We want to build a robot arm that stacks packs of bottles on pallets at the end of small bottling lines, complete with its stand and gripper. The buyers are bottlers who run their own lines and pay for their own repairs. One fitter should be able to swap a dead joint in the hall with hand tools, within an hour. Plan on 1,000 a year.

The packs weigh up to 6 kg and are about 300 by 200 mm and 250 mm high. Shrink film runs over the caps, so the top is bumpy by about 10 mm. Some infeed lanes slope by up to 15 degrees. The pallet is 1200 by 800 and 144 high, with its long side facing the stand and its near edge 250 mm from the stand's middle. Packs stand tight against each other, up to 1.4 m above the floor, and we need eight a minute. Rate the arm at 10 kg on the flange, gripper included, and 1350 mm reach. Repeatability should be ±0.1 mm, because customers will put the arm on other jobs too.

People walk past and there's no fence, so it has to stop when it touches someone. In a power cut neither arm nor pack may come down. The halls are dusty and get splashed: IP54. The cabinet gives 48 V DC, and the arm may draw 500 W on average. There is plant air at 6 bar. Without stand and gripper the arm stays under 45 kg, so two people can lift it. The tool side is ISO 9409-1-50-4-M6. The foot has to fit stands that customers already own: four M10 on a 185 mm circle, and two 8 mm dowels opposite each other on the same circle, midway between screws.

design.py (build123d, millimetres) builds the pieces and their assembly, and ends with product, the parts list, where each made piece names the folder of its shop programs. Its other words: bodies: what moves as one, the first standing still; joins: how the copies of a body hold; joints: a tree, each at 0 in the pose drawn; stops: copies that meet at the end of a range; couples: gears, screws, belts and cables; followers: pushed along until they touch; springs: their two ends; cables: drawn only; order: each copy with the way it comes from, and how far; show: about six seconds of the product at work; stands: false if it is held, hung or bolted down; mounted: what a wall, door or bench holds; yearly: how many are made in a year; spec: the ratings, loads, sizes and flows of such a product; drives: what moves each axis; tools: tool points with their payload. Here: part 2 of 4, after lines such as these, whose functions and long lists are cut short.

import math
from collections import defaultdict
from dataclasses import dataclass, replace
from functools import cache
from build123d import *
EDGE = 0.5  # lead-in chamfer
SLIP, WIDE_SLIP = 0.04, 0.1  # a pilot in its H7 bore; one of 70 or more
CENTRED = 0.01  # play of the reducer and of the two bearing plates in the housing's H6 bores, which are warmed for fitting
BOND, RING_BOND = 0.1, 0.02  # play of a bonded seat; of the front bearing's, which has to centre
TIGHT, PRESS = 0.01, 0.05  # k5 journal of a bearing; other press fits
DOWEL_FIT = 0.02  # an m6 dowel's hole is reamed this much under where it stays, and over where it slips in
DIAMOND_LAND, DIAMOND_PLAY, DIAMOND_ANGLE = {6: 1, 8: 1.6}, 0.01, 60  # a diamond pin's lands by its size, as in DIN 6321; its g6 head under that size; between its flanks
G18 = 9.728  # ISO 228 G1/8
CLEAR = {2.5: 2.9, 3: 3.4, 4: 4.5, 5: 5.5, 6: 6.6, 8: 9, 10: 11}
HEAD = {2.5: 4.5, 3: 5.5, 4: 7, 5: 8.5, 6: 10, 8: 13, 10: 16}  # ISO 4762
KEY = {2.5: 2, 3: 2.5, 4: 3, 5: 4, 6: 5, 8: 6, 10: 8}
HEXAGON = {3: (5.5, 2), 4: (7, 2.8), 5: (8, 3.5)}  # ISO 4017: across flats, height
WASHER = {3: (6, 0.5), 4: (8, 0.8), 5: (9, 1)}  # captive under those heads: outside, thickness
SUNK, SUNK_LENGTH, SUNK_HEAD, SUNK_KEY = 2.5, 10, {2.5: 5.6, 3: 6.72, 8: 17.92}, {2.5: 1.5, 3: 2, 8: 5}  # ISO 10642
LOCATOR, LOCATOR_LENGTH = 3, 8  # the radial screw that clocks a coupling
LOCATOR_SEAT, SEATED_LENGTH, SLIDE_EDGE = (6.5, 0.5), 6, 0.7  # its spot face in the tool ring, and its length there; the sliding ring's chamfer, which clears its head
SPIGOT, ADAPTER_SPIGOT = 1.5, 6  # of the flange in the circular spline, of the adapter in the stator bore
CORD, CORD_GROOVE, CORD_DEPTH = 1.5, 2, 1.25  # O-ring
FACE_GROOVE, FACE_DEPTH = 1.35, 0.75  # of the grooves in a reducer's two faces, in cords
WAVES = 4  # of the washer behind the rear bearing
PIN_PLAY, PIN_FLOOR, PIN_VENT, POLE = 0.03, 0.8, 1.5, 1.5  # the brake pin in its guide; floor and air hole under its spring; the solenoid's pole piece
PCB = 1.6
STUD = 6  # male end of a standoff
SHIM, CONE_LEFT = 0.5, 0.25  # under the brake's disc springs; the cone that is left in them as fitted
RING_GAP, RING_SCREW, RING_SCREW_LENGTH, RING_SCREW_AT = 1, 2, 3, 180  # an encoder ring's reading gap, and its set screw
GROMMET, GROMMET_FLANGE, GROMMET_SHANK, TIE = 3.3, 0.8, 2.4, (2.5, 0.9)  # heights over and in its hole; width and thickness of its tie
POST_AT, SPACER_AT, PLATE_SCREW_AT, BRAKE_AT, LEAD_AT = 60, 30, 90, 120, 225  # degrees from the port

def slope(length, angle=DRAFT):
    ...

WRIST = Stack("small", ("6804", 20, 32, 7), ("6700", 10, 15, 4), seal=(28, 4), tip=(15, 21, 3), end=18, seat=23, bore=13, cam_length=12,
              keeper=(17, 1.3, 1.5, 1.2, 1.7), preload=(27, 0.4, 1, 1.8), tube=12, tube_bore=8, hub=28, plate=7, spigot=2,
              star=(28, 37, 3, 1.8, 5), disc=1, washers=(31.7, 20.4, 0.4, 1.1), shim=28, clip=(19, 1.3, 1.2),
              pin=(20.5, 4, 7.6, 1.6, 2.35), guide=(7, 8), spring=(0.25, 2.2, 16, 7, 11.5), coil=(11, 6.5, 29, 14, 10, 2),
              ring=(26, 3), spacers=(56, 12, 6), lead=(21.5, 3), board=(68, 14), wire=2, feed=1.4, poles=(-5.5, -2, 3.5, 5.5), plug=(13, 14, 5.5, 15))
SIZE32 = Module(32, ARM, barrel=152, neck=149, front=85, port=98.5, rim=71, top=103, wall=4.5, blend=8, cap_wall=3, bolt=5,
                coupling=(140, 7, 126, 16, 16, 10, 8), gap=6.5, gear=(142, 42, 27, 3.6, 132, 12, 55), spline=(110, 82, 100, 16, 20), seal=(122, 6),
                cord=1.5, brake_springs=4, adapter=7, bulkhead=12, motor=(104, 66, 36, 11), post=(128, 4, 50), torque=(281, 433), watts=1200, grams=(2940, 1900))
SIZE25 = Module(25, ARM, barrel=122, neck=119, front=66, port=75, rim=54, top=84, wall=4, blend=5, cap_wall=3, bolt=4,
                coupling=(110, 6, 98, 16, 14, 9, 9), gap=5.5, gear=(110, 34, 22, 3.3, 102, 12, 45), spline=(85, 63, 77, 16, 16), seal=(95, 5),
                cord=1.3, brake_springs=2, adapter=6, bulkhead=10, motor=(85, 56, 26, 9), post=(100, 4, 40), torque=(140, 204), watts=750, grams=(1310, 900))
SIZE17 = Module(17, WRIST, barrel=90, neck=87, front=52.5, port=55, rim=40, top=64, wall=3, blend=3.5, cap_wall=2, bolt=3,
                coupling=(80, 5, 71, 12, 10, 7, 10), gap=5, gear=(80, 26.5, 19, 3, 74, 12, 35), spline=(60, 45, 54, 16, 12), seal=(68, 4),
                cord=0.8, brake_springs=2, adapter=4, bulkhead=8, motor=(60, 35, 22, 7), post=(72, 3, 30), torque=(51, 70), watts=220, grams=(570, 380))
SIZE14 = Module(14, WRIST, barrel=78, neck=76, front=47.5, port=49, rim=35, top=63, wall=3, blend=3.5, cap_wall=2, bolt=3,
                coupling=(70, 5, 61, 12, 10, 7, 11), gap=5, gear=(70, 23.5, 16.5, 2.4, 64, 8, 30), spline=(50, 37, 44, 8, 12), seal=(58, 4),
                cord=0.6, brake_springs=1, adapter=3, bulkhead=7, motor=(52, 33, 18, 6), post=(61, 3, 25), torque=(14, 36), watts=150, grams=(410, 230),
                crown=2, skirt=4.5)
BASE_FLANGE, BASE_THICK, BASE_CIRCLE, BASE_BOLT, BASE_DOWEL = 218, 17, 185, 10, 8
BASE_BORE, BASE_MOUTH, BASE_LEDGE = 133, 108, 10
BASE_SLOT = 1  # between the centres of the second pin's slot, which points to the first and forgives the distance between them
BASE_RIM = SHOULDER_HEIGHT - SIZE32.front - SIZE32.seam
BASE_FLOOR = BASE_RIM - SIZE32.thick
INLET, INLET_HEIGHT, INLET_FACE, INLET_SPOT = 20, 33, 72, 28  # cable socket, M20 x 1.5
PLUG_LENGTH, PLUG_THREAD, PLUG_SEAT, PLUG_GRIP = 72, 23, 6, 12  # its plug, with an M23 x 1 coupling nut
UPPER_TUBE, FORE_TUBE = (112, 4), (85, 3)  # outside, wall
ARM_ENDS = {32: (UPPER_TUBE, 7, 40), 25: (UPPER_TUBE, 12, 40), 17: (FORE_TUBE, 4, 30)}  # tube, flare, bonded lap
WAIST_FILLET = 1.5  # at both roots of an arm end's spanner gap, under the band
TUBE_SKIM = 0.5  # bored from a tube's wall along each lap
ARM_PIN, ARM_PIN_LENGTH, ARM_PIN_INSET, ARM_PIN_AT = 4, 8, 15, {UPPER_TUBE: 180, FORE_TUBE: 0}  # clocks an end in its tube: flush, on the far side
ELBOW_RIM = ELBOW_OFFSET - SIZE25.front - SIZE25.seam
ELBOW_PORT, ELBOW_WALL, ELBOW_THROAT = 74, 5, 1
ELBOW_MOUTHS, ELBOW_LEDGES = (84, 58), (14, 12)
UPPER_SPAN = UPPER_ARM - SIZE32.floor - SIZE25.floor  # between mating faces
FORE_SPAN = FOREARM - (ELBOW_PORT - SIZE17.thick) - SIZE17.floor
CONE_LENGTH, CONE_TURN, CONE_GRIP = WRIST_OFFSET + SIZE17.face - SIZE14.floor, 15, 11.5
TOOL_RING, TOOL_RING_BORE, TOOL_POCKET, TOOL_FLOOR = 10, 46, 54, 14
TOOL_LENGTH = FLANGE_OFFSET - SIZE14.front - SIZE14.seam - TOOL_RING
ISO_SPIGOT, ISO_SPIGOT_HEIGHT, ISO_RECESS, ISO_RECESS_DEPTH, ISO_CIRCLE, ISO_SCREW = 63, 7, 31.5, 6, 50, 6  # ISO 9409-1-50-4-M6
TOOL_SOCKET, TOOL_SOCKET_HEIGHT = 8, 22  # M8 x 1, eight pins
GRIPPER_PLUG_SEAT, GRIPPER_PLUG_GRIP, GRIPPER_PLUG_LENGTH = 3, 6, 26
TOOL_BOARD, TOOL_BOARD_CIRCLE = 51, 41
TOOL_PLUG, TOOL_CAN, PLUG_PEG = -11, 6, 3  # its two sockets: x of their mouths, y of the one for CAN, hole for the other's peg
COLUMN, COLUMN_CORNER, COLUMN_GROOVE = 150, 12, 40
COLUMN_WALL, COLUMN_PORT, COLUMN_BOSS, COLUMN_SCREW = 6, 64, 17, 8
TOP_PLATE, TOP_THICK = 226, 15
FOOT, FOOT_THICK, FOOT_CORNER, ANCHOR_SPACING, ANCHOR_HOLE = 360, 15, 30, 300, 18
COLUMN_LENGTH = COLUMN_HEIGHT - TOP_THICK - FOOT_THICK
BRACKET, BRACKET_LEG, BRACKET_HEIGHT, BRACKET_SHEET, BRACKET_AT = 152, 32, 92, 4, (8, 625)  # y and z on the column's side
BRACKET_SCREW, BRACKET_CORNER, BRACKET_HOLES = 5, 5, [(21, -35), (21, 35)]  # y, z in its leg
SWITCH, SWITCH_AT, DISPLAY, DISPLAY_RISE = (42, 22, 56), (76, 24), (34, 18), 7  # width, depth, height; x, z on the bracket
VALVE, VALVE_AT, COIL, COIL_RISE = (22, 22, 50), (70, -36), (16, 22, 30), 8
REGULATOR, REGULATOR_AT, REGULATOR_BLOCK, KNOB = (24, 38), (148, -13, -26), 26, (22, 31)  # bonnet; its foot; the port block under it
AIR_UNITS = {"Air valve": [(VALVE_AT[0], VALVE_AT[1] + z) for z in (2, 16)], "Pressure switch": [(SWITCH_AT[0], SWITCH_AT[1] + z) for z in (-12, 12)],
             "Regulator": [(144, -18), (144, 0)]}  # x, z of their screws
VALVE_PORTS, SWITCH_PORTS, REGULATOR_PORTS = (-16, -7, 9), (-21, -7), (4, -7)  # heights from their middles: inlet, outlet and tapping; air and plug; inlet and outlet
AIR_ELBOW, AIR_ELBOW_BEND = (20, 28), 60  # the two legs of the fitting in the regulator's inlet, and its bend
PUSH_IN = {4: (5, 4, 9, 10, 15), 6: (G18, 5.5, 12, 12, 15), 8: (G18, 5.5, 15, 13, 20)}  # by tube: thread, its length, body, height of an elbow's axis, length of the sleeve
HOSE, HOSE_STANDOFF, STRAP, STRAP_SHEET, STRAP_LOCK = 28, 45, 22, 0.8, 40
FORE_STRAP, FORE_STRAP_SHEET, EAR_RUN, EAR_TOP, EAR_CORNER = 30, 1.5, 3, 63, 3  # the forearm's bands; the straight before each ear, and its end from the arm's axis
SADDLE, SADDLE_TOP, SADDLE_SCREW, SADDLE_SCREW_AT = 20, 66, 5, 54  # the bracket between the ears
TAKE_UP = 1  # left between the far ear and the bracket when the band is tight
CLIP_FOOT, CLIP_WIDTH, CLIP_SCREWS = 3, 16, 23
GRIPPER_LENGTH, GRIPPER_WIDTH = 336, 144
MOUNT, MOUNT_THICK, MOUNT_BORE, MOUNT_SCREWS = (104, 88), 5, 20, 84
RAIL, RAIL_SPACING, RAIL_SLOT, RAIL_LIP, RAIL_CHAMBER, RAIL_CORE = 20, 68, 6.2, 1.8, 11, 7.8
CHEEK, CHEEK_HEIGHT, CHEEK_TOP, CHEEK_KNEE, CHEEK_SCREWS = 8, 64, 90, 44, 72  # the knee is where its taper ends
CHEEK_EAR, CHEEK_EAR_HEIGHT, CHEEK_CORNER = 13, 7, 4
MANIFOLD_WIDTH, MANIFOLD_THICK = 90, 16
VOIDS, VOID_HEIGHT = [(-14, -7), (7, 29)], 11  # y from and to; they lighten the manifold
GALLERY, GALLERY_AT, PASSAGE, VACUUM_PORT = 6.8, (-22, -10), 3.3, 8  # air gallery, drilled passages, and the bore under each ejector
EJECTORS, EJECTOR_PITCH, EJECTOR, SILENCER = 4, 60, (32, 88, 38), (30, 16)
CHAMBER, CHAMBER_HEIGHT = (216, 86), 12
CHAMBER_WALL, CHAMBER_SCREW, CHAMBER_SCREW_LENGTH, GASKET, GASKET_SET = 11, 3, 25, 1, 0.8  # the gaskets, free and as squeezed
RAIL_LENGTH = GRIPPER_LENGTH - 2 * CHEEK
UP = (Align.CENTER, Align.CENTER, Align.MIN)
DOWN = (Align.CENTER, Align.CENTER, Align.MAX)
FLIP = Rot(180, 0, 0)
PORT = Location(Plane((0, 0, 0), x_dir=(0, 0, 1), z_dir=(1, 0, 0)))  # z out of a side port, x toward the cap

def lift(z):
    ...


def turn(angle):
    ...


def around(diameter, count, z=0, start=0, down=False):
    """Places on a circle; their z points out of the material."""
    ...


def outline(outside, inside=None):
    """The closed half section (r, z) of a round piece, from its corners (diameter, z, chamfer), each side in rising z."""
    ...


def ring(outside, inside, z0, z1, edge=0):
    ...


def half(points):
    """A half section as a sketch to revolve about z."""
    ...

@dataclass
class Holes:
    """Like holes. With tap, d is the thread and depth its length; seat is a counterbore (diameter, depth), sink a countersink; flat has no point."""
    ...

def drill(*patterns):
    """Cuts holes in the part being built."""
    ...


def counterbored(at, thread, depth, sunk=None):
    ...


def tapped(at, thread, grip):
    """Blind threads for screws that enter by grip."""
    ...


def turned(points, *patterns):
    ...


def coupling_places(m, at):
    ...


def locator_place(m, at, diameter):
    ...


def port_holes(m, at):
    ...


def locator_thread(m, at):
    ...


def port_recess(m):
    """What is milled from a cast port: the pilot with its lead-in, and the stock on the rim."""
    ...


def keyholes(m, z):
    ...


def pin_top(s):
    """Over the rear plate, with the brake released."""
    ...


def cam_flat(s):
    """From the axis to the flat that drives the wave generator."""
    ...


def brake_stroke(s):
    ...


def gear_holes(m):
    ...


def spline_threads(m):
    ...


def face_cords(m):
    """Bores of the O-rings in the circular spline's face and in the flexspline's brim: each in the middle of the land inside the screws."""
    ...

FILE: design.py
def face_groove(m, bore, z):
    middle, width, depth = bore + m.cord, FACE_GROOVE * m.cord, FACE_DEPTH * m.cord
    return half(ring(middle + width, middle - width, z - depth, z + depth))


def make_circular_spline(m):
    with BuildPart() as spline:
        revolve(half(ring(m.spline[0], m.spline[1], m.gear_front, m.gear_ring, 0.3)), Axis.Z)
        revolve(face_groove(m, face_cords(m)[0], m.gear_front), Axis.Z, mode=Mode.SUBTRACT)
        drill(spline_threads(m))
    return spline.part


def make_flexspline(m):
    bore, brim = m.spline[1] - 2, m.gear_back - m.gear[3]
    hat = outline([(bore + 1.9, m.cam), (bore + 1.9, m.gear_ring + 1), (bore + 1, m.gear_ring + 2), (bore + 1, m.gear_back - 1.2), (m.spline[0] + 6, m.gear_back - 1.2),
                   (m.spline[0] + 6, brim), (m.gear[0] - CENTRED, brim), (m.gear[0] - CENTRED, m.gear_back, 0.3)],
                  [(bore, m.cam), (bore, m.gear_back - 0.6), (m.spline[0] + 6, m.gear_back - 0.6), (m.spline[0] + 6, m.gear_back)])
    with BuildPart() as flexspline:
        revolve(half(hat), Axis.Z)
        revolve(face_groove(m, face_cords(m)[1], m.gear_back), Axis.Z, mode=Mode.SUBTRACT)
        drill(gear_holes(m))
    return flexspline.part


def make_wave_generator(m):
    """A flat drives it. It is shut in between the shaft's shoulder and a retaining ring, which lies in the recess in its front."""
    s, outside = m.stack, m.spline[1] - 2.1
    with BuildPart() as generator:
        with BuildSketch(Plane.XY.offset(m.cam)):
            Ellipse(0.38 * outside, 0.36 * outside)
        extrude(amount=s.cam_length)
        revolve(half(ring(outside, 0.7 * outside, m.cam, m.gear_ring + 1, 0.3)), Axis.Z)  # the flexible ball bearing
        with BuildSketch(Plane.XY.offset(m.cam)):
            Circle(s.end / 2)
            with Locations((cam_flat(s) + SLIP, 0)):
                Rectangle(2, s.end, align=(Align.MIN, Align.CENTER), mode=Mode.SUBTRACT)
        extrude(amount=s.cam_length, mode=Mode.SUBTRACT)
        revolve(half(ring(s.end + 0.4, 0, m.cam + s.cam_length - 1.5, m.cam + s.cam_length)), Axis.Z, mode=Mode.SUBTRACT)
        revolve(half(ring(s.end + 2 * s.keeper[4] + 1, 0, m.cam, m.keeper + s.keeper[3])), Axis.Z, mode=Mode.SUBTRACT)
    return generator.part


def make_retaining_ring(s):
    """Two turns of flat wire, without lugs. Drawn 0.1 into the floor of the groove that it grips."""
    groove, _, _, thick, wall = s.keeper
    with BuildPart() as keeper:
        revolve(half(ring(groove + 2 * wall, groove - 0.2, 0, thick)), Axis.Z)
        Box(s.end, 2 * wall, thick / 2, align=(Align.MIN, Align.CENTER, Align.MIN), mode=Mode.SUBTRACT)  # between its two ends
    return keeper.part


def make_wave_washer(s):
    """Preloads both shaft bearings with 315 N (117 in the wrist); the gear's thrust at peak torque, 270 N (83), does not lift the shaft off the front one.
    Drawn 0.2 higher than it sits, into the rear plate's lip."""
    bore, thick, fitted, _ = s.preload
    rise, count = (fitted + 0.2 - thick) / 2, 12 * WAVES
    rims = [Edge.make_spline([place.position + (0, 0, rise * (1 - math.cos(math.tau * WAVES * k / count))) for k, place in enumerate(around(d, count))], periodic=True)
            for d in (bore, s.bearing[2] - 0.5)]
    with BuildPart() as washer:
        add(Solid.extrude(Face.make_surface_from_curves(*rims), (0, 0, thick)))
    return washer.part


def make_stator(m):
    outside, rotor, length, ends = m.motor
    with BuildPart() as stator:
        revolve(half(ring(m.pilot - 2, rotor + 3, -ends, length + ends, 1.5)), Axis.Z)
        with PolarLocations(outside / 2, 12, 15):
            Box(outside - rotor, 1.2, 4 * length, mode=Mode.SUBTRACT)  # twelve coils
        revolve(half(ring(outside - BOND, rotor + 1, 0, length, 0.3)), Axis.Z)
    return stator.part


def make_rotor(m):
    _, outside, length, _ = m.motor
    with BuildPart() as rotor:
        revolve(half(ring(outside, m.stack.seat, 0, length, 0.3)), Axis.Z)
        with PolarLocations(outside / 2, 10, 18):
            Box(4, 1.5, length, align=UP, mode=Mode.SUBTRACT)  # ten magnets
    return rotor.part


def make_bearing_ring(bearing, outer):
    """The balls are a bead in the outer ring, which runs in the inner ring's groove"""
    _, bore, outside, width = bearing
    race, ball = bore + 0.32 * (outside - bore), (outside - bore) / 4
    with BuildPart() as piece:
        revolve(half(ring(outside, race + 0.4, 0, width, 0.3) if outer else ring(race, bore, 0, width, 0.2)), Axis.Z)
        with Locations(lift(width / 2)):
            Torus((bore + outside) / 4, ball / 2 + (0 if outer else 0.05), mode=Mode.ADD if outer else Mode.SUBTRACT)
    return piece.part


def make_lip_seal(bore, outside, width):
    heel = bore + (outside - bore) / 3
    return turned(outline([(outside + 0.25, 0, 0.3), (outside + 0.25, width, 0.3)], [(heel, 0), (bore, width / 2), (bore, width / 2 + 0.6), (heel, width)]))


def adapter_cord(m):
    return m.motor[0] - 2 * CORD_DEPTH


def make_o_ring(bore, cord):
    with BuildPart() as o_ring:
        Torus((bore + cord) / 2, cord / 2)
    return o_ring.part


def make_disc_spring(s):
    """It is pressed by 0.65 (0.45 in the wrist), to where its force is level: 0.2 of tolerance or wear takes a tenth off that (a sixth).
    It is drawn 0.2 higher than it sits, so the top one of a nest reaches into the friction disc that it presses."""
    outside, bore, thick, _ = s.washers
    cone = CONE_LEFT + 0.2
    return turned(outline([(outside, cone), (outside, cone + thick)], [(bore, 0), (bore, thick)]))


def make_shim(s):
    return turned(ring(s.shim, s.bearing[1] + 0.1, 0, SHIM))


def make_circlip(s):
    """Drawn 0.1 into the floor of the groove that it grips."""
    with BuildPart() as clip:
        with BuildSketch():
            with Locations((-s.end / 36, 0)):
                Circle(s.clip[0] / 2 + s.end / 11)
            with Locations((s.clip[0] / 2 + 1.5, 2.6), (s.clip[0] / 2 + 1.5, -2.6)):
                Circle(2)
                Circle(0.9, mode=Mode.SUBTRACT)
            Circle(s.clip[0] / 2 - 0.1, mode=Mode.SUBTRACT)
            Rectangle(s.end, 2, align=(Align.MIN, Align.CENTER), mode=Mode.SUBTRACT)
        extrude(amount=s.clip[2])
    return clip.part


def plunger_sizes(s):
    """Diameters of its armature and of its push rod."""
    return s.pin[1] + 1, s.pin[1] / 2


def make_brake_solenoid(s):
    """Frame, leg and foot; the plunger's stroke ends on the pole piece and on the roof of its bore."""
    width, under, screws, spacing, height, _ = s.coil
    armature, rod = plunger_sizes(s)
    with BuildPart() as solenoid:
        with Locations((s.pin[0], 0, under)):
            Box(width, width, height, align=UP)
            Cylinder(rod / 2 + 0.1, POLE, align=UP, mode=Mode.SUBTRACT)
            with Locations(lift(POLE)):
                Cylinder(armature / 2 + 0.05, height / 2 + brake_stroke(s), align=UP, mode=Mode.SUBTRACT)
        with Locations((s.pin[0] + width / 2 + 1, 0, 0)):
            Box(2, width - 4, under + height, align=UP)
        with BuildSketch():
            with Locations((screws - 0.5, 0)):
                RectangleRounded(7, spacing + 6, 2.5)
            with Locations((screws, spacing / 2), (screws, -spacing / 2)):
                Circle(CLEAR[3] / 2, mode=Mode.SUBTRACT)
        extrude(amount=PCB)
    return solenoid.part


def make_brake_plunger(s):
    """Its rod only pushes on the flat head of the brake pin, so the solenoid's play on its screws pinches nothing, and no side force reaches it."""
    (armature, rod), pole = plunger_sizes(s), s.coil[1] + POLE
    return turned(outline([(rod, pin_top(s), 0.2), (rod, pole), (armature, pole, 0.2), (armature, pole + s.coil[4] / 2, 0.2)]))


def make_brake_guide(s):
    return turned(ring(s.guide[0], s.pin[1], 0, s.guide[1], 0.3))


def make_lead_bush(s):
    bore, depth = s.lead[1] + 0.4, s.plate + s.spigot
    return turned(outline([(s.lead[1] + 1.9, -depth, 0.3), (s.lead[1] + 1.9, 0), (bore + 2.5, 0), (bore + 2.5, 1)], [(bore, -depth), (bore, 1)]))


def grommet_nose(s):
    return 2 * s.wire + 2.6


def make_wire_grommet(s):
    """One in the board and one in the wire tube's far end: the four wires twist between them, clear of their terminals.
    It is slit, and goes round the wires once their finished ends have passed the tube; the closed slit is not drawn"""
    shank, flange, bore = s.tube_bore + 0.4, s.tube_bore + 3, 2 * s.wire + 0.3
    return turned(outline([(shank, -GROMMET_SHANK, EDGE), (shank, 0), (flange, 0), (flange, GROMMET_FLANGE, 0.3), (grommet_nose(s), GROMMET_FLANGE), (grommet_nose(s), GROMMET)],
                          [(bore, -GROMMET_SHANK), (bore, GROMMET, EDGE)]))


def make_cable_tie(s):
    """Draws a grommet's nose shut on the wires."""
    radius = grommet_nose(s) / 2 - 0.15
    with BuildPart() as tie:
        with BuildSketch():
            Circle(radius + TIE[1])
            with Locations((radius + 1.2, 0)):
                Rectangle(3, 3.5)
            Circle(radius, mode=Mode.SUBTRACT)
        extrude(amount=TIE[0])
    return tie.part


def plug_key(s, play):
    """Section of a connector's nose; its two cut corners let it in one way round only."""
    _, width, height, _ = s.plug
    with BuildSketch(Plane.YZ) as key:
        Rectangle(width - 2 + play, height - 2 + play)
        chamfer(key.vertices().group_by(Axis.X)[0], height / 4)
    return key.sketch


def make_harness_socket(s):
    length, width, height, _ = s.plug
    with BuildPart() as shell:
        Box(length, width, height, align=(Align.MAX, Align.CENTER, Align.CENTER))
        fillet(shell.edges().filter_by(Axis.X), 1)
        extrude(plug_key(s, 0.1), amount=-length / 2 - EDGE, mode=Mode.SUBTRACT)
    return shell.part


def make_harness_plug(s):
    length, width, height, _ = s.plug
    with BuildPart() as plug:
        Box(length, width, height, align=(Align.MIN, Align.CENTER, Align.CENTER))
        fillet(plug.edges().filter_by(Axis.X), 1)
        extrude(plug_key(s, 0), amount=-length / 2)
        chamfer(plug.edges().group_by(Axis.X)[0], 0.3)
    return plug.part


def ring_thread(s, bore):
    return Holes([Pos(s.ring[0] / 2, 0, s.ring[1] / 2) * Rot(0, 90, 0)], RING_SCREW, (s.ring[0] - bore) / 2 + 0.3, tap=True, through=True)


def make_encoder_ring(s, bore):
    return turned(ring(s.ring[0], bore, 0, s.ring[1], 0.2), ring_thread(s, bore))


def make_encoder_head(s):
    """Reads the motor's ring on its front and the output's ring on its back."""
    with BuildPart() as head:
        with BuildSketch():
            Circle(s.ring[0] / 2 + 0.5)
            with PolarLocations(s.spacers[0] / 4, 3, SPACER_AT):
                SlotCenterToCenter(s.spacers[0] / 2, 5)
            with PolarLocations(s.spacers[0] / 2, 3, SPACER_AT):
                Circle(3.2)
                Circle(1.6, mode=Mode.SUBTRACT)
            with PolarLocations(s.pin[0], 1, BRAKE_AT):
                Rectangle(s.coil[0] + 1, s.coil[0] + 1, mode=Mode.SUBTRACT)
            Circle(s.tube / 2 + 0.5, mode=Mode.SUBTRACT)
        extrude(amount=PCB)
    return head.part


def make_standoff(thread, length):
    with BuildPart() as standoff:
        with BuildSketch():
            RegularPolygon(thread - 0.5, 6, major_radius=False)
        extrude(amount=length)
        Cylinder(thread / 2, STUD, align=DOWN)
        with Locations(lift(length)):
            Cylinder(thread / 2, min(length - 0.8, 9), align=DOWN, mode=Mode.SUBTRACT)
    return standoff.part


# ================================================================ screws and pins
def shank(thread, length):
    return [(thread, -length, 0.12 * thread), (thread, 0)]


def socket(across, z):
    with BuildSketch(Plane.XY.offset(z)) as hexagon:
        RegularPolygon(across / 2, 6, major_radius=False)
    return hexagon.sketch


def make_cap_screw(thread, length):
    with BuildPart() as screw:
        revolve(half(outline([*shank(thread, length), (HEAD[thread], 0), (HEAD[thread], thread, thread / 10)])), Axis.Z)
        extrude(socket(KEY[thread], thread), amount=-0.55 * thread, mode=Mode.SUBTRACT)
    return screw.part


def make_hexagon_screw(thread, length):
    """z = 0 is under its captive washer, which bridges the keyhole: 6.5 kN of an M5 press the flange with 230 MPa, and fourteen hold 860 N m."""
    outside, thick = WASHER[thread]
    with BuildPart() as screw:
        revolve(half(outline([*shank(thread, length - thick), (outside, 0), (outside, thick)])), Axis.Z)
        extrude(socket(HEXAGON[thread][0], thick), amount=HEXAGON[thread][1])
    return screw.part


def make_sunk_screw(thread, length):
    with BuildPart() as screw:
        revolve(half(outline([shank(thread, length)[0], (thread, (thread - SUNK_HEAD[thread]) / 2), (SUNK_HEAD[thread], 0)])), Axis.Z)
        extrude(socket(SUNK_KEY[thread], 0), amount=-0.4 * thread, mode=Mode.SUBTRACT)
    return screw.part


def make_set_screw(thread, length):
    with BuildPart() as screw:
        revolve(half(outline(shank(thread, length))), Axis.Z)
        extrude(socket(thread / 2, 0), amount=-0.4 * length, mode=Mode.SUBTRACT)
    return screw.part


def make_dowel(diameter, length):
    return turned(ring(diameter, 0, 0, length, diameter / 10))


def make_diamond_pin(diameter, length, seat):
    """Pressed in as deep as seat, with x toward the round pin or bush that centres the pair. Its head is relieved to two lands,
    which stop the turning and forgive the distance between the holes"""
    head, land, neck, edge = diameter - DIAMOND_PLAY, DIAMOND_LAND[diameter], seat - EDGE, diameter / 10
    tip = (math.sqrt(head ** 2 - land ** 2) + land / slope(1, DIAMOND_ANGLE / 2)) / 2
    side = slope(tip, DIAMOND_ANGLE / 2)
    with BuildPart() as pin:
        revolve(half(outline([(diameter, 0, edge), (diameter, neck), (head, neck), (head, length, edge)])), Axis.Z)
        with BuildSketch(Plane.XY.offset(neck)):
            Circle(diameter)
            Polygon((side, 0), (0, tip), (-side, 0), (0, -tip), align=None, mode=Mode.SUBTRACT)
        extrude(amount=length - neck, mode=Mode.SUBTRACT)
    return pin.part


# ================================================================ base, arms, elbow, wrist cone and tool end
def base_outline():
    m, ledge = SIZE32, BASE_FLOOR - BASE_LEDGE
    return outline([(BASE_FLANGE, 0, 1), (BASE_FLANGE, BASE_THICK, 1.5), (m.neck, BASE_THICK, 1.5), (m.neck, BASE_RIM, EDGE)],
                   [(BASE_BORE, 0, 1), (BASE_BORE, ledge - 4), (BASE_MOUTH, ledge - 4, 1), (BASE_MOUTH, BASE_FLOOR, 1), (m.flange, BASE_FLOOR), (m.flange, BASE_RIM, EDGE)])


def inlet_place(radius):
    return Pos(radius, 0, INLET_HEIGHT) * Rot(0, 90, 0)


def base_holes():
    outside = SIZE32.neck / 2
    return [Holes(around(BASE_CIRCLE, 4, BASE_THICK, 45), CLEAR[BASE_BOLT], BASE_THICK, through=True),
            Holes(around(BASE_CIRCLE, 1, BASE_THICK, 90), BASE_DOWEL + DOWEL_FIT, BASE_THICK, through=True, ream=True),
            *port_holes(SIZE32, lift(BASE_FLOOR) * turn(180)),
            Holes([inlet_place(outside)], INLET, outside - BASE_BORE / 2 + 1, tap=True, through=True, seat=(INLET_SPOT, outside - INLET_FACE))]


def make_base():
    with BuildPart() as base:
        revolve(half(base_outline()), Axis.Z)
        drill(*base_holes())
        with BuildSketch():
            with Locations((0, -BASE_CIRCLE / 2)):
                SlotCenterToCenter(BASE_SLOT, BASE_DOWEL + DOWEL_FIT, rotation=90)
        extrude(amount=BASE_THICK, mode=Mode.SUBTRACT)
    return base.part


def arm_end_length(m):
    """From its mating face to the end of the tube."""
    return m.thick + m.arm_band + ARM_ENDS[m.size][1]


def tube_seat(tube):
    return tube[0] - 2 * (tube[1] - TUBE_SKIM)


def pin_place(tube, diameter, z):
    return turn(ARM_PIN_AT[tube]) * Pos(diameter / 2, 0, z) * Rot(0, 90, 0)


def arm_end_pin_hole(m):
    tube = ARM_ENDS[m.size][0]
    return Holes([pin_place(tube, tube_seat(tube), arm_end_length(m) + ARM_PIN_INSET)], ARM_PIN - DOWEL_FIT, 4.5, through=True, ream=True)


def arm_end_outline(m):
    """Keyhole flange, spanner gap, land for the band, flare, and the spigot that is bonded into the tube."""
    tube, _, lap = ARM_ENDS[m.size]
    waist, spigot = m.spline[0], tube_seat(tube) - 2 * BOND
    gap, band, stop = m.thick + m.gap, m.thick + m.arm_band, arm_end_length(m)
    throat = min(waist - 10, spigot - 12) // 1
    return outline([(m.flange - WIDE_SLIP, 0, EDGE), (m.flange - WIDE_SLIP, m.thick), (waist, m.thick), (waist, gap), (m.land, gap), (m.land, band), (m.neck, band), (m.neck, band + 1),
                    (tube[0], stop), (spigot, stop), (spigot, stop + lap, 1)],
                   [(throat, 0, 1), (throat, band + 2), (round(spigot) - 7, band + 2 + (round(spigot) - 7 - throat) / 2), (round(spigot) - 7, stop + lap, EDGE)])


def make_arm_end(m):
    with BuildPart() as end:
        revolve(half(arm_end_outline(m)), Axis.Z)
        fillet([edge for edge in end.edges().filter_by(GeomType.CIRCLE) if math.isclose(2 * edge.radius, m.spline[0])], WAIST_FILLET)
        extrude(keyholes(m, 0), amount=m.thick, mode=Mode.SUBTRACT)
        drill(locator_thread(m, Pos()), arm_end_pin_hole(m))
    return end.part


UPPER_LENGTH = UPPER_SPAN - arm_end_length(SIZE32) - arm_end_length(SIZE25)
FORE_LENGTH = FORE_SPAN - 2 * arm_end_length(SIZE17)


def tube_lap(tube):
    return max(lap for section, _, lap in ARM_ENDS.values() if section == tube)


def arm_tube_outline(tube, length):
    """Each end is faced, and bored with a lead-in for its spigot."""
    seat, bore, depth = tube_seat(tube), tube[0] - 2 * tube[1], tube_lap(tube) + 1
    return outline([(tube[0], 0), (tube[0], length)],
                   [(seat, 0, 0.8), (seat, depth), (bore, depth + 1), (bore, length - depth - 1), (seat, length - depth), (seat, length, 0.8)])


def arm_tube_holes(tube, length):
    """Reamed in one line, so that the two pins set the axes at the link's ends parallel."""
    return Holes([pin_place(tube, tube[0], z) for z in (ARM_PIN_INSET, length - ARM_PIN_INSET)], ARM_PIN, tube[1], through=True, ream=True)


def make_arm_tube(tube, length):
    with BuildPart() as arm:
        revolve(half(arm_tube_outline(tube, length)), Axis.Z)
        drill(arm_tube_holes(tube, length))
    return arm.part


# The elbow's z is J3's axis and its x the forearm's.
ELBOW_FACES = (lift(ELBOW_RIM - SIZE25.thick), PORT * lift(ELBOW_PORT - SIZE17.thick))

def elbow_bend(inset):
    """Round sections fanned about the throat; the back of the bend is a quarter of an ellipse."""
    wide, narrow = SIZE25.neck + ELBOW_THROAT, SIZE17.neck + ELBOW_THROAT
    throat = Pos(SIZE25.neck / 2 + ELBOW_THROAT, 0, SIZE17.neck / 2 + ELBOW_THROAT)
    with BuildPart() as bend:
        for angle in range(0, 91, 15):
            back = 1 / math.hypot(math.cos(math.radians(angle)) / wide, math.sin(math.radians(angle)) / narrow)
            with BuildSketch(Plane(throat * Rot(0, -angle, 0) * Pos(-(back + ELBOW_THROAT) / 2, 0, 0))):
                Circle((back - ELBOW_THROAT) / 2 - inset)
        loft()
    return bend.part


@cache
def elbow_skin(stock=0):
    with BuildPart() as skin:
        add(elbow_bend(0))
        ends = skin.faces().filter_by(GeomType.PLANE).sort_by(SortBy.AREA)
        extrude(ends[1], amount=ELBOW_RIM + stock - SIZE17.neck / 2 - ELBOW_THROAT)
        extrude(ends[0], amount=ELBOW_PORT + stock - SIZE25.neck / 2 - ELBOW_THROAT)
    return skin.part


@cache
def elbow_room(past=0):
    """The cored hollow, with a ledge for the screws behind each port"""
    with BuildPart() as room:
        add(elbow_bend(ELBOW_WALL))
        for face, ledge in zip(ELBOW_FACES, ELBOW_LEDGES):
            split(bisect_by=Plane(face * lift(-ledge)), keep=Keep.BOTTOM)
        for face, ledge, mouth in zip(ELBOW_FACES, ELBOW_LEDGES, ELBOW_MOUTHS):
            with Locations(face * lift(-ledge - 2)):
                Cylinder(mouth / 2, ledge + 3 + past, align=UP)
    return room.part


def elbow_holes():
    return [*port_holes(SIZE25, ELBOW_FACES[0] * turn(180)), *port_holes(SIZE17, ELBOW_FACES[1] * turn(180))]


def make_elbow():
    with BuildPart() as elbow:
        add(elbow_skin())
        add(elbow_room(), mode=Mode.SUBTRACT)
        for face, m in zip(ELBOW_FACES, (SIZE25, SIZE17)):
            add(face * port_recess(m), mode=Mode.SUBTRACT)
        drill(*elbow_holes())
    return elbow.part


CONE_FACE = turn(CONE_TURN) * lift(-CONE_LENGTH)  # where J5's port meets the cone; z = 0 is on J4's flange


def cone_outline():
    wide, narrow = SIZE17, SIZE14
    rim = narrow.thick - CONE_LENGTH + 0.2
    return outline([(narrow.flange - WIDE_SLIP, -CONE_LENGTH, EDGE), (narrow.flange - WIDE_SLIP, rim), (narrow.neck, rim), (wide.neck, 0), (wide.neck, wide.thick, 0.3)],
                   [(TOOL_RING_BORE, -CONE_LENGTH, EDGE), (TOOL_RING_BORE, 0, EDGE), (wide.flange, 0), (wide.flange, wide.thick, EDGE)])


def cone_holes():
    return [counterbored(coupling_places(SIZE14, turn(CONE_TURN)), SIZE14.bolt, CONE_LENGTH, CONE_LENGTH - CONE_GRIP),
            *port_holes(SIZE17, Pos()), locator_thread(SIZE14, CONE_FACE)]


def make_wrist_cone():
    with BuildPart() as cone:
        revolve(half(cone_outline()), Axis.Z)
        drill(*cone_holes())
    return cone.part


def tool_ring_outline():
    m, under = SIZE14, SIZE14.thick - TOOL_RING
    return outline([(TOOL_POCKET - SLIP, under - SPIGOT, EDGE), (TOOL_POCKET - SLIP, under), (m.neck, under, 0.3), (m.neck, m.thick, 0.3)],
                   [(TOOL_RING_BORE, under - SPIGOT, EDGE), (TOOL_RING_BORE, 0, EDGE), (m.flange, 0), (m.flange, m.thick, EDGE)])


def tool_ring_holes():
    m, floor = SIZE14, TOOL_RING - SIZE14.thick
    return [Holes(around(m.circle, m.places, 0, 180 / m.places), CLEAR[SUNK], floor, through=True, sink=SUNK_HEAD[SUNK]),
            Holes(coupling_places(m, Pos()), m.bolt, floor, tap=True, through=True),
            Holes([locator_place(m, Pos(), m.neck)], CLEAR[LOCATOR], (m.neck - m.flange) / 2 + 0.2, through=True, seat=LOCATOR_SEAT)]


def make_tool_ring():
    with BuildPart() as tool_ring:
        revolve(half(tool_ring_outline()), Axis.Z)
        drill(*tool_ring_holes())
    return tool_ring.part


def tool_flange_outline():
    return outline([(ISO_SPIGOT - 0.02, 0, EDGE), (ISO_SPIGOT - 0.02, ISO_SPIGOT_HEIGHT), (SIZE14.neck, ISO_SPIGOT_HEIGHT, 2), (SIZE14.neck, TOOL_LENGTH, 0.3)],
                   [(ISO_RECESS, 0, EDGE), (ISO_RECESS, ISO_RECESS_DEPTH), (0, ISO_RECESS_DEPTH), (0, TOOL_FLOOR), (TOOL_POCKET, TOOL_FLOOR), (TOOL_POCKET, TOOL_LENGTH, EDGE)])


TOOL_SOCKET_PLACE = Pos(SIZE14.neck / 2, 0, TOOL_SOCKET_HEIGHT) * Rot(0, 90, 0)


def tool_flange_holes():
    m = SIZE14
    return [tapped(around(ISO_CIRCLE, 4, 0, 45, down=True), ISO_SCREW, 8),
            Holes(around(ISO_CIRCLE, 1, 0, down=True), ISO_SCREW, 7, ream=True),
            tapped(around(m.circle, m.places, TOOL_LENGTH, 180 / m.places), SUNK, SUNK_LENGTH - TOOL_RING + m.thick),
            tapped(around(TOOL_BOARD_CIRCLE, 2, TOOL_FLOOR, 90), 3, STUD),
            Holes([TOOL_SOCKET_PLACE], TOOL_SOCKET, (m.neck - TOOL_POCKET) / 2 + 2.5, tap=True, through=True, pitch=1)]


def make_tool_flange():
    with BuildPart() as flange:
        revolve(half(tool_flange_outline()), Axis.Z)
        drill(*tool_flange_holes())
    return flange.part


def make_tool_board():
    with BuildPart() as board:
        with BuildSketch():
            Circle(TOOL_BOARD / 2)
            with PolarLocations(TOOL_BOARD_CIRCLE / 2, 2, 90):
                Circle(1.6, mode=Mode.SUBTRACT)
            with Locations((TOOL_PLUG - 4.6, sum(WRIST.poles[:2]) / 2)):
                Circle(PLUG_PEG / 2, mode=Mode.SUBTRACT)
        extrude(amount=PCB)
    return board.part


def make_tool_socket():
    return turned(outline([*shank(TOOL_SOCKET, 9), (10, 0), (10, 1.5), (TOOL_SOCKET, 1.5), (TOOL_SOCKET, GRIPPER_PLUG_SEAT + GRIPPER_PLUG_GRIP, EDGE)]))


def make_gripper_plug():
    """Knurled coupling nut and moulded body."""
    with BuildPart() as plug:
        revolve(half(outline([(11, 0, EDGE), (11, 10, EDGE), (9, 10), (9, 18), (6, GRIPPER_PLUG_LENGTH)],
                             [(TOOL_SOCKET, 0), (TOOL_SOCKET, GRIPPER_PLUG_GRIP), (0, GRIPPER_PLUG_GRIP), (0, GRIPPER_PLUG_LENGTH)])), Axis.Z)
        with Locations(*around(11, 18, 5)):
            Box(0.6, 0.6, 10, rotation=(0, 0, 45), mode=Mode.SUBTRACT)
    return plug.part


def make_base_socket():
    return turned(outline([*shank(INLET, 9), (27, 0), (27, 4, EDGE), (PLUG_THREAD, 4), (PLUG_THREAD, PLUG_SEAT + PLUG_GRIP, 1)]))


def make_cable_plug():
    """Coupling nut, shell and strain relief."""
    end = PLUG_LENGTH - PLUG_SEAT
    return turned(outline([(29, 0, 1), (29, 16, 1), (24, 16), (24, 38), (27, 38, 1), (27, 48, 1), (18, 48), (14, end)], [(PLUG_THREAD, 0), (PLUG_THREAD, PLUG_GRIP), (0, PLUG_GRIP), (0, end)]))


# ================================================================ column, air supply and hose holders
COLUMN_PORTS = [(a * x, b * y) for x, y in ((COLUMN_PORT, COLUMN_GROOVE), (COLUMN_GROOVE, COLUMN_PORT)) for a in (-1, 1) for b in (-1, 1)]


def column_section():
    with BuildSketch() as hollow:
        RectangleRounded(COLUMN - 2 * COLUMN_WALL, COLUMN - 2 * COLUMN_WALL, COLUMN_CORNER + 3)
        with Locations(*COLUMN_PORTS):
            Circle(COLUMN_BOSS / 2, mode=Mode.SUBTRACT)
    with BuildSketch() as profile:
        Rectangle(COLUMN, COLUMN)
        chamfer(profile.vertices(), COLUMN_CORNER)
        fillet(profile.vertices(), 4)
        with PolarLocations(COLUMN / 2, 4):
            with Locations((0, -COLUMN_GROOVE), (0, COLUMN_GROOVE)):
                Circle(1.5, mode=Mode.SUBTRACT)
        add(hollow.sketch, mode=Mode.SUBTRACT)
        with Locations(*COLUMN_PORTS):
            Circle(column_holes()[0].core / 2, mode=Mode.SUBTRACT)
    return profile.sketch


def column_holes():
    places = [Pos(x, y, COLUMN_LENGTH) for x, y in COLUMN_PORTS] + [Pos(x, y, 0) * FLIP for x, y in COLUMN_PORTS]
    return [Holes(places, COLUMN_SCREW, 27, tap=True, through=True)]


def make_column():
    with BuildPart() as column:
        extrude(column_section(), amount=COLUMN_LENGTH)
        drill(*column_holes(), bracket_threads())
    return column.part


def top_plate_holes():
    return [counterbored([Pos(x, y, TOP_THICK) for x, y in COLUMN_PORTS], COLUMN_SCREW, TOP_THICK),
            Holes(around(BASE_CIRCLE, 4, TOP_THICK, 45), BASE_BOLT, TOP_THICK, tap=True, through=True),
            Holes(around(BASE_CIRCLE, 2, TOP_THICK), BASE_DOWEL - DOWEL_FIT, TOP_THICK, through=True, ream=True)]


def top_plate_plan():
    with BuildSketch() as plan:
        Circle(TOP_PLATE / 2)
    return plan.sketch


def make_top_plate():
    with BuildPart() as plate:
        extrude(top_plate_plan(), amount=TOP_THICK)
        drill(*top_plate_holes())
    return plate.part


def foot_holes():
    return [Holes([Pos(x, y, 0) * FLIP for x, y in COLUMN_PORTS], CLEAR[COLUMN_SCREW], FOOT_THICK, through=True, sink=SUNK_HEAD[COLUMN_SCREW])]


def foot_plan():
    with BuildSketch() as plan:
        RectangleRounded(FOOT, FOOT, FOOT_CORNER)
        with GridLocations(ANCHOR_SPACING, ANCHOR_SPACING, 2, 2):
            Circle(ANCHOR_HOLE / 2, mode=Mode.SUBTRACT)
    return plan.sketch


def make_foot_plate():
    """Anchored to the floor with four M16"""
    with BuildPart() as plate:
        extrude(foot_plan(), amount=FOOT_THICK)
        drill(*foot_holes())
    return plate.part


BRACKET_PLACE = Pos(COLUMN / 2, *BRACKET_AT)


def bracket_threads():
    """In the column's side wall."""
    return Holes([lift(-FOOT_THICK) * BRACKET_PLACE * Pos(0, y, z) * Rot(0, 90, 0) for y, z in BRACKET_HOLES], BRACKET_SCREW, COLUMN_WALL + 1.5, tap=True, through=True)


def make_valve_bracket():
    t = BRACKET_SHEET
    with BuildPart() as bracket:
        with BuildSketch() as angle:
            Polygon((0, 0), (BRACKET, 0), (BRACKET, t), (t, t), (t, BRACKET_LEG), (0, BRACKET_LEG), align=None)
            fillet(angle.vertices().sort_by_distance((t, t, 0))[0], t)
            fillet(angle.vertices().sort_by_distance((0, 0, 0))[0], 2 * t)
        extrude(amount=BRACKET_HEIGHT / 2, both=True)
        fillet(bracket.edges().filter_by(Axis.Y).group_by(Axis.X)[-1] + bracket.edges().filter_by(Axis.X).group_by(Axis.Y)[-1], BRACKET_CORNER)
        drill(Holes([Pos(t, y, z) * Rot(0, 90, 0) for y, z in BRACKET_HOLES], CLEAR[BRACKET_SCREW], t, through=True),
              Holes([Pos(0, t, 0) * place for name in AIR_UNITS for place in air_unit_threads(name).at], CLEAR[4], t, through=True))
    return bracket.part


def air_unit_threads(name):
    return Holes([Pos(x, 0, z) * Rot(-90, 0, 0) for x, z in AIR_UNITS[name]], 4, 7.5, tap=True, through=True)


# The air units are drawn in the bracket's coordinates.
FRONT, RIGHT, LEFT = Rot(90, 0, 0), Rot(0, 90, 0), Rot(0, -90, 0)
SWITCH_MIDDLE = Pos(SWITCH_AT[0], -SWITCH[1] / 2, SWITCH_AT[1])
SWITCH_FRONT = SWITCH_MIDDLE * FRONT * lift(SWITCH[1] / 2)
SWITCH_PLUG = SWITCH_MIDDLE * Pos(-SWITCH[0] / 2, 0, SWITCH_PORTS[1]) * LEFT
VALVE_MIDDLE = Pos(VALVE_AT[0], -VALVE[1] / 2, VALVE_AT[1])
COIL_MIDDLE = VALVE_MIDDLE * Pos((VALVE[0] + COIL[0]) / 2, 0, COIL_RISE)
REGULATOR_MIDDLE = Pos(*REGULATOR_AT) * lift(-REGULATOR_BLOCK / 2)


def air_port(places, tube):
    thread, length, *_ = PUSH_IN[tube]
    return Holes(places, thread, length + 2, tap=True, through=True)


def push_in_sleeve(tube):
    """Body and release collar."""
    _, _, body, _, length = PUSH_IN[tube]
    return turned(outline([(body, 0), (body, length - 2.5, EDGE), (tube + 2, length - 2.5), (tube + 2, length - 1.2), (body - 1, length - 1.2), (body - 1, length, 0.3)]))


def push_in_mouth(tube, elbow=True):
    _, _, _, height, length = PUSH_IN[tube]
    return (lift(height) * RIGHT if elbow else Pos()) * lift(length)


def make_push_in(tube, elbow=True):
    """Stud, hexagon and sleeve; an elbow's sleeve swivels, and points along x."""
    thread, grip, body, height, length = PUSH_IN[tube]
    mouth, bore = push_in_mouth(tube, elbow), tube - 1.5
    with BuildPart() as fitting:
        revolve(half(outline([*shank(thread, grip), (body - 1, 0), (body - 1, height)])), Axis.Z)
        extrude(socket(body + 1, 0), amount=4)
        add(mouth * lift(-length) * push_in_sleeve(tube))
        if elbow:
            with Locations(lift(height)):
                Sphere(body / 2 + EDGE, rotation=(0, 0, 180))
                Sphere(bore / 2 + EDGE, rotation=(0, 0, 180), mode=Mode.SUBTRACT)
        drill(Holes([lift(-grip) * FLIP], bore, grip + height, through=True), Holes([mouth], bore, length, through=True, seat=(tube, length / 2)))
    return fitting.part


def valve_ports():
    """Inlet on the right; outlet on the left, and over it the tapping for the pressure switch."""
    def side(x, z):
        return [VALVE_MIDDLE * Pos(x * VALVE[0] / 2, 0, z) * (RIGHT if x > 0 else LEFT)]
    return [air_port(side(1, VALVE_PORTS[0]), 6), air_port(side(-1, VALVE_PORTS[1]), 8), air_port(side(-1, VALVE_PORTS[2]), 4)]


def make_air_valve():
    """Spool body between two end covers, with a manual override and the heads of the covers' screws."""
    front = VALVE_MIDDLE * FRONT * lift(VALVE[1] / 2)
    with BuildPart() as valve:
        with Locations(VALVE_MIDDLE):
            Box(*VALVE)
        chamfer(valve.edges().filter_by(Axis.Z), 1.5)
        with BuildSketch(*[Plane(VALVE_MIDDLE * lift(side * (VALVE[2] / 2 - 2))) for side in (-1, 1)]):
            Rectangle(VALVE[0] + 1, VALVE[1] + 1)
            RectangleRounded(VALVE[0] - 1.5, VALVE[1] - 1.5, 3, mode=Mode.SUBTRACT)
        extrude(amount=0.3, both=True, mode=Mode.SUBTRACT)
        add(front * Pos(0, 5, 0) * turned(outline([(10, 0), (10, 1.5), (6, 1.5), (6, 4, EDGE)])))
        add([front * Pos(side * 4, side * 16, 0) * make_cap_screw(3, 3) for side in (-1, 1)])
        add(VALVE_MIDDLE * FLIP * lift(VALVE[2] / 2) * turned(outline([(14, 0), (14, 2), (11, 2), (9, 5)])))  # exhaust silencer
        drill(air_unit_threads("Air valve"), *valve_ports())
    return valve.part


def make_valve_coil():
    """Coil under its knurled nut, and the cable socket on its front, to EN 175301-803 form C."""
    front = COIL_MIDDLE * FRONT * lift(COIL[1] / 2)
    with BuildPart() as coil:
        with Locations(COIL_MIDDLE):
            Box(*COIL)
        fillet(coil.edges().filter_by(Axis.Z).group_by(Axis.X)[-1], 2)
        with BuildSketch(Plane(COIL_MIDDLE * lift(COIL[2] / 2))):
            Circle(6.5)
            with PolarLocations(6.5, 10):
                Circle(0.8, mode=Mode.SUBTRACT)
        extrude(amount=5)
        with BuildSketch(Plane(front * lift(-2))):
            RectangleRounded(15.5, 15.5, 2)
        extrude(amount=14)
        add(front * lift(12) * make_cap_screw(2.5, 3))
        add(front * lift(6.5) * Rot(-90, 0, 0) * turned(outline([(8, 0), (8, 9), (10, 9), (10, 15, 1)])))  # gland
    return coil.part


def switch_port():
    return air_port([SWITCH_MIDDLE * Pos(-SWITCH[0] / 2, 0, SWITCH_PORTS[0]) * LEFT], 4)


def display_window():
    with BuildSketch(Plane(SWITCH_FRONT * Pos(0, DISPLAY_RISE, -2))) as window:
        RectangleRounded(*DISPLAY, 1.5)
    return window.sketch


def make_pressure_switch():
    """Case with a seam behind its bezel, the display's window and three keys."""
    with BuildPart() as switch:
        with Locations(SWITCH_MIDDLE):
            Box(*SWITCH)
        fillet(switch.edges().filter_by(Axis.Y), 3)
        chamfer(switch.edges().group_by(Axis.Y)[0], 1.5)
        with BuildSketch(Plane(SWITCH_FRONT * lift(-4))):
            Rectangle(SWITCH[0] + 1, SWITCH[2] + 1)
            RectangleRounded(SWITCH[0] - 1.5, SWITCH[2] - 1.5, 3, mode=Mode.SUBTRACT)
        extrude(amount=0.6, mode=Mode.SUBTRACT)
        extrude(display_window(), amount=2, mode=Mode.SUBTRACT)
        with BuildSketch(Plane(SWITCH_FRONT * Pos(0, -11, 0))):
            Circle(4.5)
            with PolarLocations(12, 2):
                RegularPolygon(4, 3)
        extrude(amount=2)
        drill(air_unit_threads("Pressure switch"), switch_port())
    return switch.part


def make_switch_display():
    with BuildPart() as display:
        extrude(display_window(), amount=1.8)
    return display.part


def make_switch_plug():
    """Angled M12 plug: coupling nut, moulded elbow and strain relief, which points along x."""
    with BuildPart() as plug:
        revolve(half(outline([(14, 0, EDGE), (14, 8, EDGE), (12, 8), (12, 21, 2)])), Axis.Z)
        with Locations(*around(14, 16, 4)):
            Box(0.8, 0.8, 8, rotation=(0, 0, 45), mode=Mode.SUBTRACT)
        add(lift(14) * RIGHT * turned(outline([(9, 0), (9, 16), (6, 26)])))
    return plug.part


def regulator_ports():
    return air_port([REGULATOR_MIDDLE * lift(z) * side * lift(REGULATOR[0] / 2) for z, side in zip(REGULATOR_PORTS, (RIGHT, LEFT))], 6)


def air_elbow_mouth():
    return lift(AIR_ELBOW[0]) * Rot(0, AIR_ELBOW_BEND, 0) * lift(AIR_ELBOW[1])


def make_air_elbow():
    """Hexagon, swivel body, and the push-in sleeve with its release collar."""
    sleeve = turned(outline([(14, -AIR_ELBOW[1]), (14, -3, EDGE), (8, -3), (8, -1.5), (12, -1.5), (12, 0, EDGE)]))
    with BuildPart() as fitting:
        revolve(half(outline([*shank(G18, 7), (15, 0), (15, AIR_ELBOW[0])])), Axis.Z)
        extrude(socket(17, 0), amount=7)
        with Locations(lift(AIR_ELBOW[0])):
            Sphere(10)
        add(air_elbow_mouth() * sleeve)
    return fitting.part


def regulator_stem():
    """Its bead keeps the knob on"""
    return turned(outline([(10, 0), (10, 9), (12, 9), (12, 12, 1)]))


def make_regulator():
    """Port block with its gauge plug and drain, spring bonnet with the panel nut, and the pad on its back that it hangs by."""
    (diameter, height), foot = REGULATOR, Pos(*REGULATOR_AT)
    (x, low), (_, high) = AIR_UNITS["Regulator"]
    with BuildPart() as regulator:
        with Locations(REGULATOR_MIDDLE):
            Box(diameter, diameter, REGULATOR_BLOCK)
        chamfer(regulator.edges().filter_by(Axis.Z), 2)
        add(foot * turned(outline([(diameter - 4, 0), (diameter - 4, 2), (diameter, 2, 1), (diameter, height - 4, 3), (14, height - 4), (14, height + 3)])))
        extrude(foot * socket(19, height - 4), amount=4)
        add(foot * lift(height + 3) * regulator_stem())
        add(foot * lift(-REGULATOR_BLOCK) * FLIP * turned(outline([(7, 0), (7, 3), (12, 3, 1), (12, 11, 1)])))
        extrude(REGULATOR_MIDDLE * FRONT * socket(12, diameter / 2), amount=3)
        with BuildSketch(Plane.XZ):
            with Locations((x - 6, (low + high) / 2)):
                RectangleRounded(2 * (REGULATOR_AT[0] - x + 6), high - low + 10, 4, align=(Align.MIN, Align.CENTER))
        extrude(amount=8.5)
        drill(air_unit_threads("Regulator"), regulator_ports())
    return regulator.part


def make_regulator_knob():
    """Pulled up to set the pressure, and pushed down to lock."""
    diameter, height = KNOB
    with BuildPart() as knob:
        revolve(half(outline([(diameter, 0, EDGE), (diameter, height, 2.5)])), Axis.Z)
        with Locations(*around(diameter + 1, 10, 6, 18)):
            Cylinder(2, height, align=UP, mode=Mode.SUBTRACT)
        add(regulator_stem(), mode=Mode.SUBTRACT)
    return knob.part


def make_strap(tube):
    """Stainless band with its two lugs and T-bolt; z runs along the arm, x toward the hose."""
    radius = tube[0] / 2
    with BuildPart() as strap:
        with BuildSketch():
            Circle(radius + STRAP_SHEET)
            with PolarLocations(radius + 5, 1, STRAP_LOCK):
                with Locations((0, -9), (0, 9)):
                    Circle(6)
            Circle(radius, mode=Mode.SUBTRACT)
            with PolarLocations(radius, 1, STRAP_LOCK):
                Rectangle(6, 5, mode=Mode.SUBTRACT)
        extrude(amount=STRAP / 2, both=True)
        with Locations(turn(STRAP_LOCK) * Pos(radius + 6.5, 0, 0) * Rot(-90, 0, 0)):
            Cylinder(3, 40)
            with Locations(lift(14)):
                Cylinder(5, 5, align=UP)
    return strap.part


def make_hose_holder(tube):
    radius = tube[0] / 2
    eye = radius + HOSE_STANDOFF
    with BuildPart() as holder:
        with BuildSketch():
            Polygon((radius - 4, -14), (eye, -7), (eye, 7), (radius - 4, 14), align=None)
            with Locations((eye + HOSE / 2 + 4, 0)):
                RectangleRounded(10, 9, 2)  # latch
            with Locations((eye, 0)):
                Circle(HOSE / 2 + 4)
                Circle(HOSE / 2 + 0.7, mode=Mode.SUBTRACT)
            Circle(radius + STRAP_SHEET, mode=Mode.SUBTRACT)
        extrude(amount=STRAP / 2 - 3, both=True)
    return holder.part


def strap_ears():
    """For the near and the far ear: its side, its inner face, the angle at which the band leaves the tube, and x of its foot."""
    t = FORE_STRAP_SHEET
    reach, ears = FORE_TUBE[0] / 2 + 2 * t, []
    for side, face in ((1, SADDLE / 2), (-1, SADDLE / 2 + TAKE_UP)):
        angle = math.atan(EAR_RUN / reach) + math.asin((face + 2 * t) / math.hypot(reach, EAR_RUN))
        ears.append((side, face, math.degrees(angle), reach * math.cos(angle) + EAR_RUN * math.sin(angle)))
    return ears


def strap_holes():
    t = FORE_STRAP_SHEET
    return Holes([Pos(SADDLE_SCREW_AT, side * (face + t), 0) * Rot(-side * 90, 0, 0) for side, face, *_ in strap_ears()], CLEAR[SADDLE_SCREW], t, through=True)


def make_forearm_strap():
    """Rolled band with two ears. One is screwed tight to the holder's bracket, and the other's screw draws the band shut on the tube."""
    radius, t = FORE_TUBE[0] / 2, FORE_STRAP_SHEET
    with BuildPart() as strap:
        with BuildSketch():
            with BuildLine():
                for out in (0, t):
                    starts = []
                    for side, face, angle, foot in strap_ears():
                        leaves = turn(side * angle) * Pos(radius + out, 0)
                        run = Line(leaves.position, (leaves * Pos(0, -side * EAR_RUN)).position)
                        bend = TangentArc(run @ 1, (foot, side * (face + out)), tangent=run % 1)
                        Polyline(bend @ 1, *[(EAR_TOP, side * (face + y)) for y in sorted({out, t})])
                        starts.append(leaves.position)
                    ThreePointArc(starts[0], (-radius - out, 0), starts[1])
            make_face()
        extrude(amount=FORE_STRAP / 2, both=True)
        fillet(strap.edges().filter_by(Axis.Y).group_by(Axis.X)[-1], EAR_CORNER)
        drill(strap_holes())
    return strap.part


def saddle_section():
    with BuildSketch() as profile:
        Rectangle(SADDLE_TOP, SADDLE, align=(Align.MIN, Align.CENTER))
        Circle(FORE_TUBE[0] / 2, mode=Mode.SUBTRACT)
        fillet(profile.vertices(), 1)
    return profile.sketch


def clip_screw_places(x):
    return [Pos(x, 0, side * CLIP_SCREWS / 2) * RIGHT for side in (-1, 1)]


def saddle_holes():
    return [Holes([Pos(SADDLE_SCREW_AT, -SADDLE / 2, 0) * FRONT], SADDLE_SCREW, SADDLE, tap=True, through=True), tapped(clip_screw_places(SADDLE_TOP), 3, 8 - CLIP_FOOT)]


def make_holder_bracket():
    with BuildPart() as bracket:
        extrude(saddle_section(), amount=FORE_STRAP / 2, both=True)
        drill(*saddle_holes())
    return bracket.part


def make_hose_clip():
    eye = FORE_TUBE[0] / 2 + HOSE_STANDOFF
    with BuildPart() as clip:
        with BuildSketch():
            with Locations((SADDLE_TOP, 0)):
                Rectangle(eye - SADDLE_TOP, SADDLE, align=(Align.MIN, Align.CENTER))
            with Locations((eye + HOSE / 2 + 4, 0)):
                RectangleRounded(10, 9, 2)  # latch
            with Locations((eye, 0)):
                Circle(HOSE / 2 + 4)
                Circle(HOSE / 2 + 0.7, mode=Mode.SUBTRACT)
        extrude(amount=CLIP_WIDTH / 2, both=True)
        with BuildSketch(Plane.YZ.offset(SADDLE_TOP)):
            RectangleRounded(SADDLE + 2, FORE_STRAP, 3)
        extrude(amount=CLIP_FOOT)
        drill(Holes(clip_screw_places(SADDLE_TOP + CLIP_FOOT), CLEAR[3], CLIP_FOOT, through=True))
    return clip.part


def make_hose_coupling():
    return turned(outline([(36, 0, 2), (36, 30, 2), (24, 30), (24, 55, 1), (12, 55), (12, 72, 2)]))


# ================================================================ gripper
def mount_plan():
    with BuildSketch() as plan:
        RectangleRounded(*MOUNT, 6)
        with PolarLocations(ISO_CIRCLE / 2, 4, 45):
            Circle(CLEAR[ISO_SCREW] / 2, mode=Mode.SUBTRACT)
        with GridLocations(MOUNT_SCREWS, RAIL_SPACING, 2, 2):
            Circle(CLEAR[5] / 2, mode=Mode.SUBTRACT)
    return plan.sketch


def mount_holes():
    return [Holes([lift(MOUNT_THICK)], MOUNT_BORE, MOUNT_THICK, through=True, ream=True),
            Holes(around(ISO_CIRCLE, 1, MOUNT_THICK, 90), ISO_SCREW - DOWEL_FIT, MOUNT_THICK, through=True, ream=True)]


def make_gripper_plate():
    with BuildPart() as plate:
        extrude(mount_plan(), amount=MOUNT_THICK)
        drill(*mount_holes())
    return plate.part


def bush_outline():
    """Centres the gripper in the tool flange's recess"""
    return outline([(MOUNT_BORE + PRESS, 0.5 - MOUNT_THICK, EDGE), (MOUNT_BORE + PRESS, 0), (ISO_RECESS - SLIP, 0), (ISO_RECESS - SLIP, ISO_RECESS_DEPTH - 1, EDGE)])


def make_centring_bush():
    with BuildPart() as bush:
        revolve(half(bush_outline()), Axis.Z)
    return bush.part


def rail_section():
    """20 x 20 profile with four 6 mm T-slots."""
    face, lip, core = RAIL / 2, RAIL / 2 - RAIL_LIP, RAIL_CORE / 2
    side = [(face + 1, RAIL_SLOT / 2), (lip, RAIL_SLOT / 2), (lip, RAIL_CHAMBER / 2), (RAIL_CHAMBER / 2 + 1.1, RAIL_CHAMBER / 2), (core, core - 1.1)]
    with BuildSketch() as profile:
        RectangleRounded(RAIL, RAIL, 1.5)
        with PolarLocations(0, 4):
            Polygon(*side, *[(x, -y) for x, y in reversed(side)], align=None, mode=Mode.SUBTRACT)
        Circle(rail_holes()[0].core / 2, mode=Mode.SUBTRACT)
    return profile.sketch


def rail_holes():
    return [Holes([FLIP, lift(RAIL_LENGTH)], 5, 14, tap=True, through=True)]


def make_gripper_rail():
    with BuildPart() as rail:
        extrude(rail_section(), amount=RAIL_LENGTH)
        drill(*rail_holes())
    return rail.part


def make_slot_nut():
    with BuildPart() as nut:
        with BuildSketch(Plane.YZ):
            Polygon((-5, 0), (-5, -1.5), (-2.8, -3.7), (2.8, -3.7), (5, -1.5), (5, 0), (2.9, 0), (2.9, 1.2), (-2.9, 1.2), (-2.9, 0), align=None)
        extrude(amount=6, both=True)
        Cylinder(2.5, 10, mode=Mode.SUBTRACT)
    return nut.part


def cheek_plan():
    """Its y is the gripper's z. Its sides taper up past the rails into two ears."""
    wide, top, tip = GRIPPER_WIDTH / 2, CHEEK_TOP / 2, CHEEK_EAR_HEIGHT - MOUNT_THICK
    ear = top - CHEEK_EAR_HEIGHT * (wide - top) / (CHEEK_KNEE - MOUNT_THICK)
    side = [(wide, -CHEEK_HEIGHT), (wide, -CHEEK_KNEE), (ear, tip), (ear - CHEEK_EAR + CHEEK_CORNER, tip), (ear - CHEEK_EAR, -MOUNT_THICK)]
    with BuildSketch() as plan:
        Polygon(*side, *[(-x, y) for x, y in reversed(side)], align=None)
        fillet(plan.vertices(), CHEEK_CORNER)
    return plan.sketch


def cheek_holes():
    return [counterbored([Pos(side * RAIL_SPACING / 2, -MOUNT_THICK - RAIL / 2, CHEEK) for side in (-1, 1)], 5, CHEEK, CHEEK / 2),
            tapped([Pos(side * CHEEK_SCREWS / 2, -CHEEK_HEIGHT, CHEEK / 2) * Rot(90, 0, 0) for side in (-1, 1)], 4, 9)]


def make_gripper_cheek():
    with BuildPart() as cheek:
        extrude(cheek_plan(), amount=CHEEK)
        drill(*cheek_holes())
    return cheek.part


def manifold_section():
    with BuildSketch() as profile:
        RectangleRounded(MANIFOLD_WIDTH, MANIFOLD_THICK, 0.5, align=(Align.CENTER, Align.MAX))
        with Locations(GALLERY_AT):
            Circle(GALLERY / 2, mode=Mode.SUBTRACT)
        for start, end in VOIDS:
            with Locations(((start + end) / 2, -MANIFOLD_THICK / 2)):
                RectangleRounded(end - start, VOID_HEIGHT, 2, mode=Mode.SUBTRACT)
    return profile.sketch


def chamber_screws():
    """Along the middle of the frame's wall, between the ejectors."""
    x, y = ((size - CHAMBER_WALL) / 2 for size in CHAMBER)
    return [(k * EJECTOR_PITCH, side * y) for k in (-1, 0, 1) for side in (-1, 1)] + [(side * x, 0) for side in (-1, 1)]
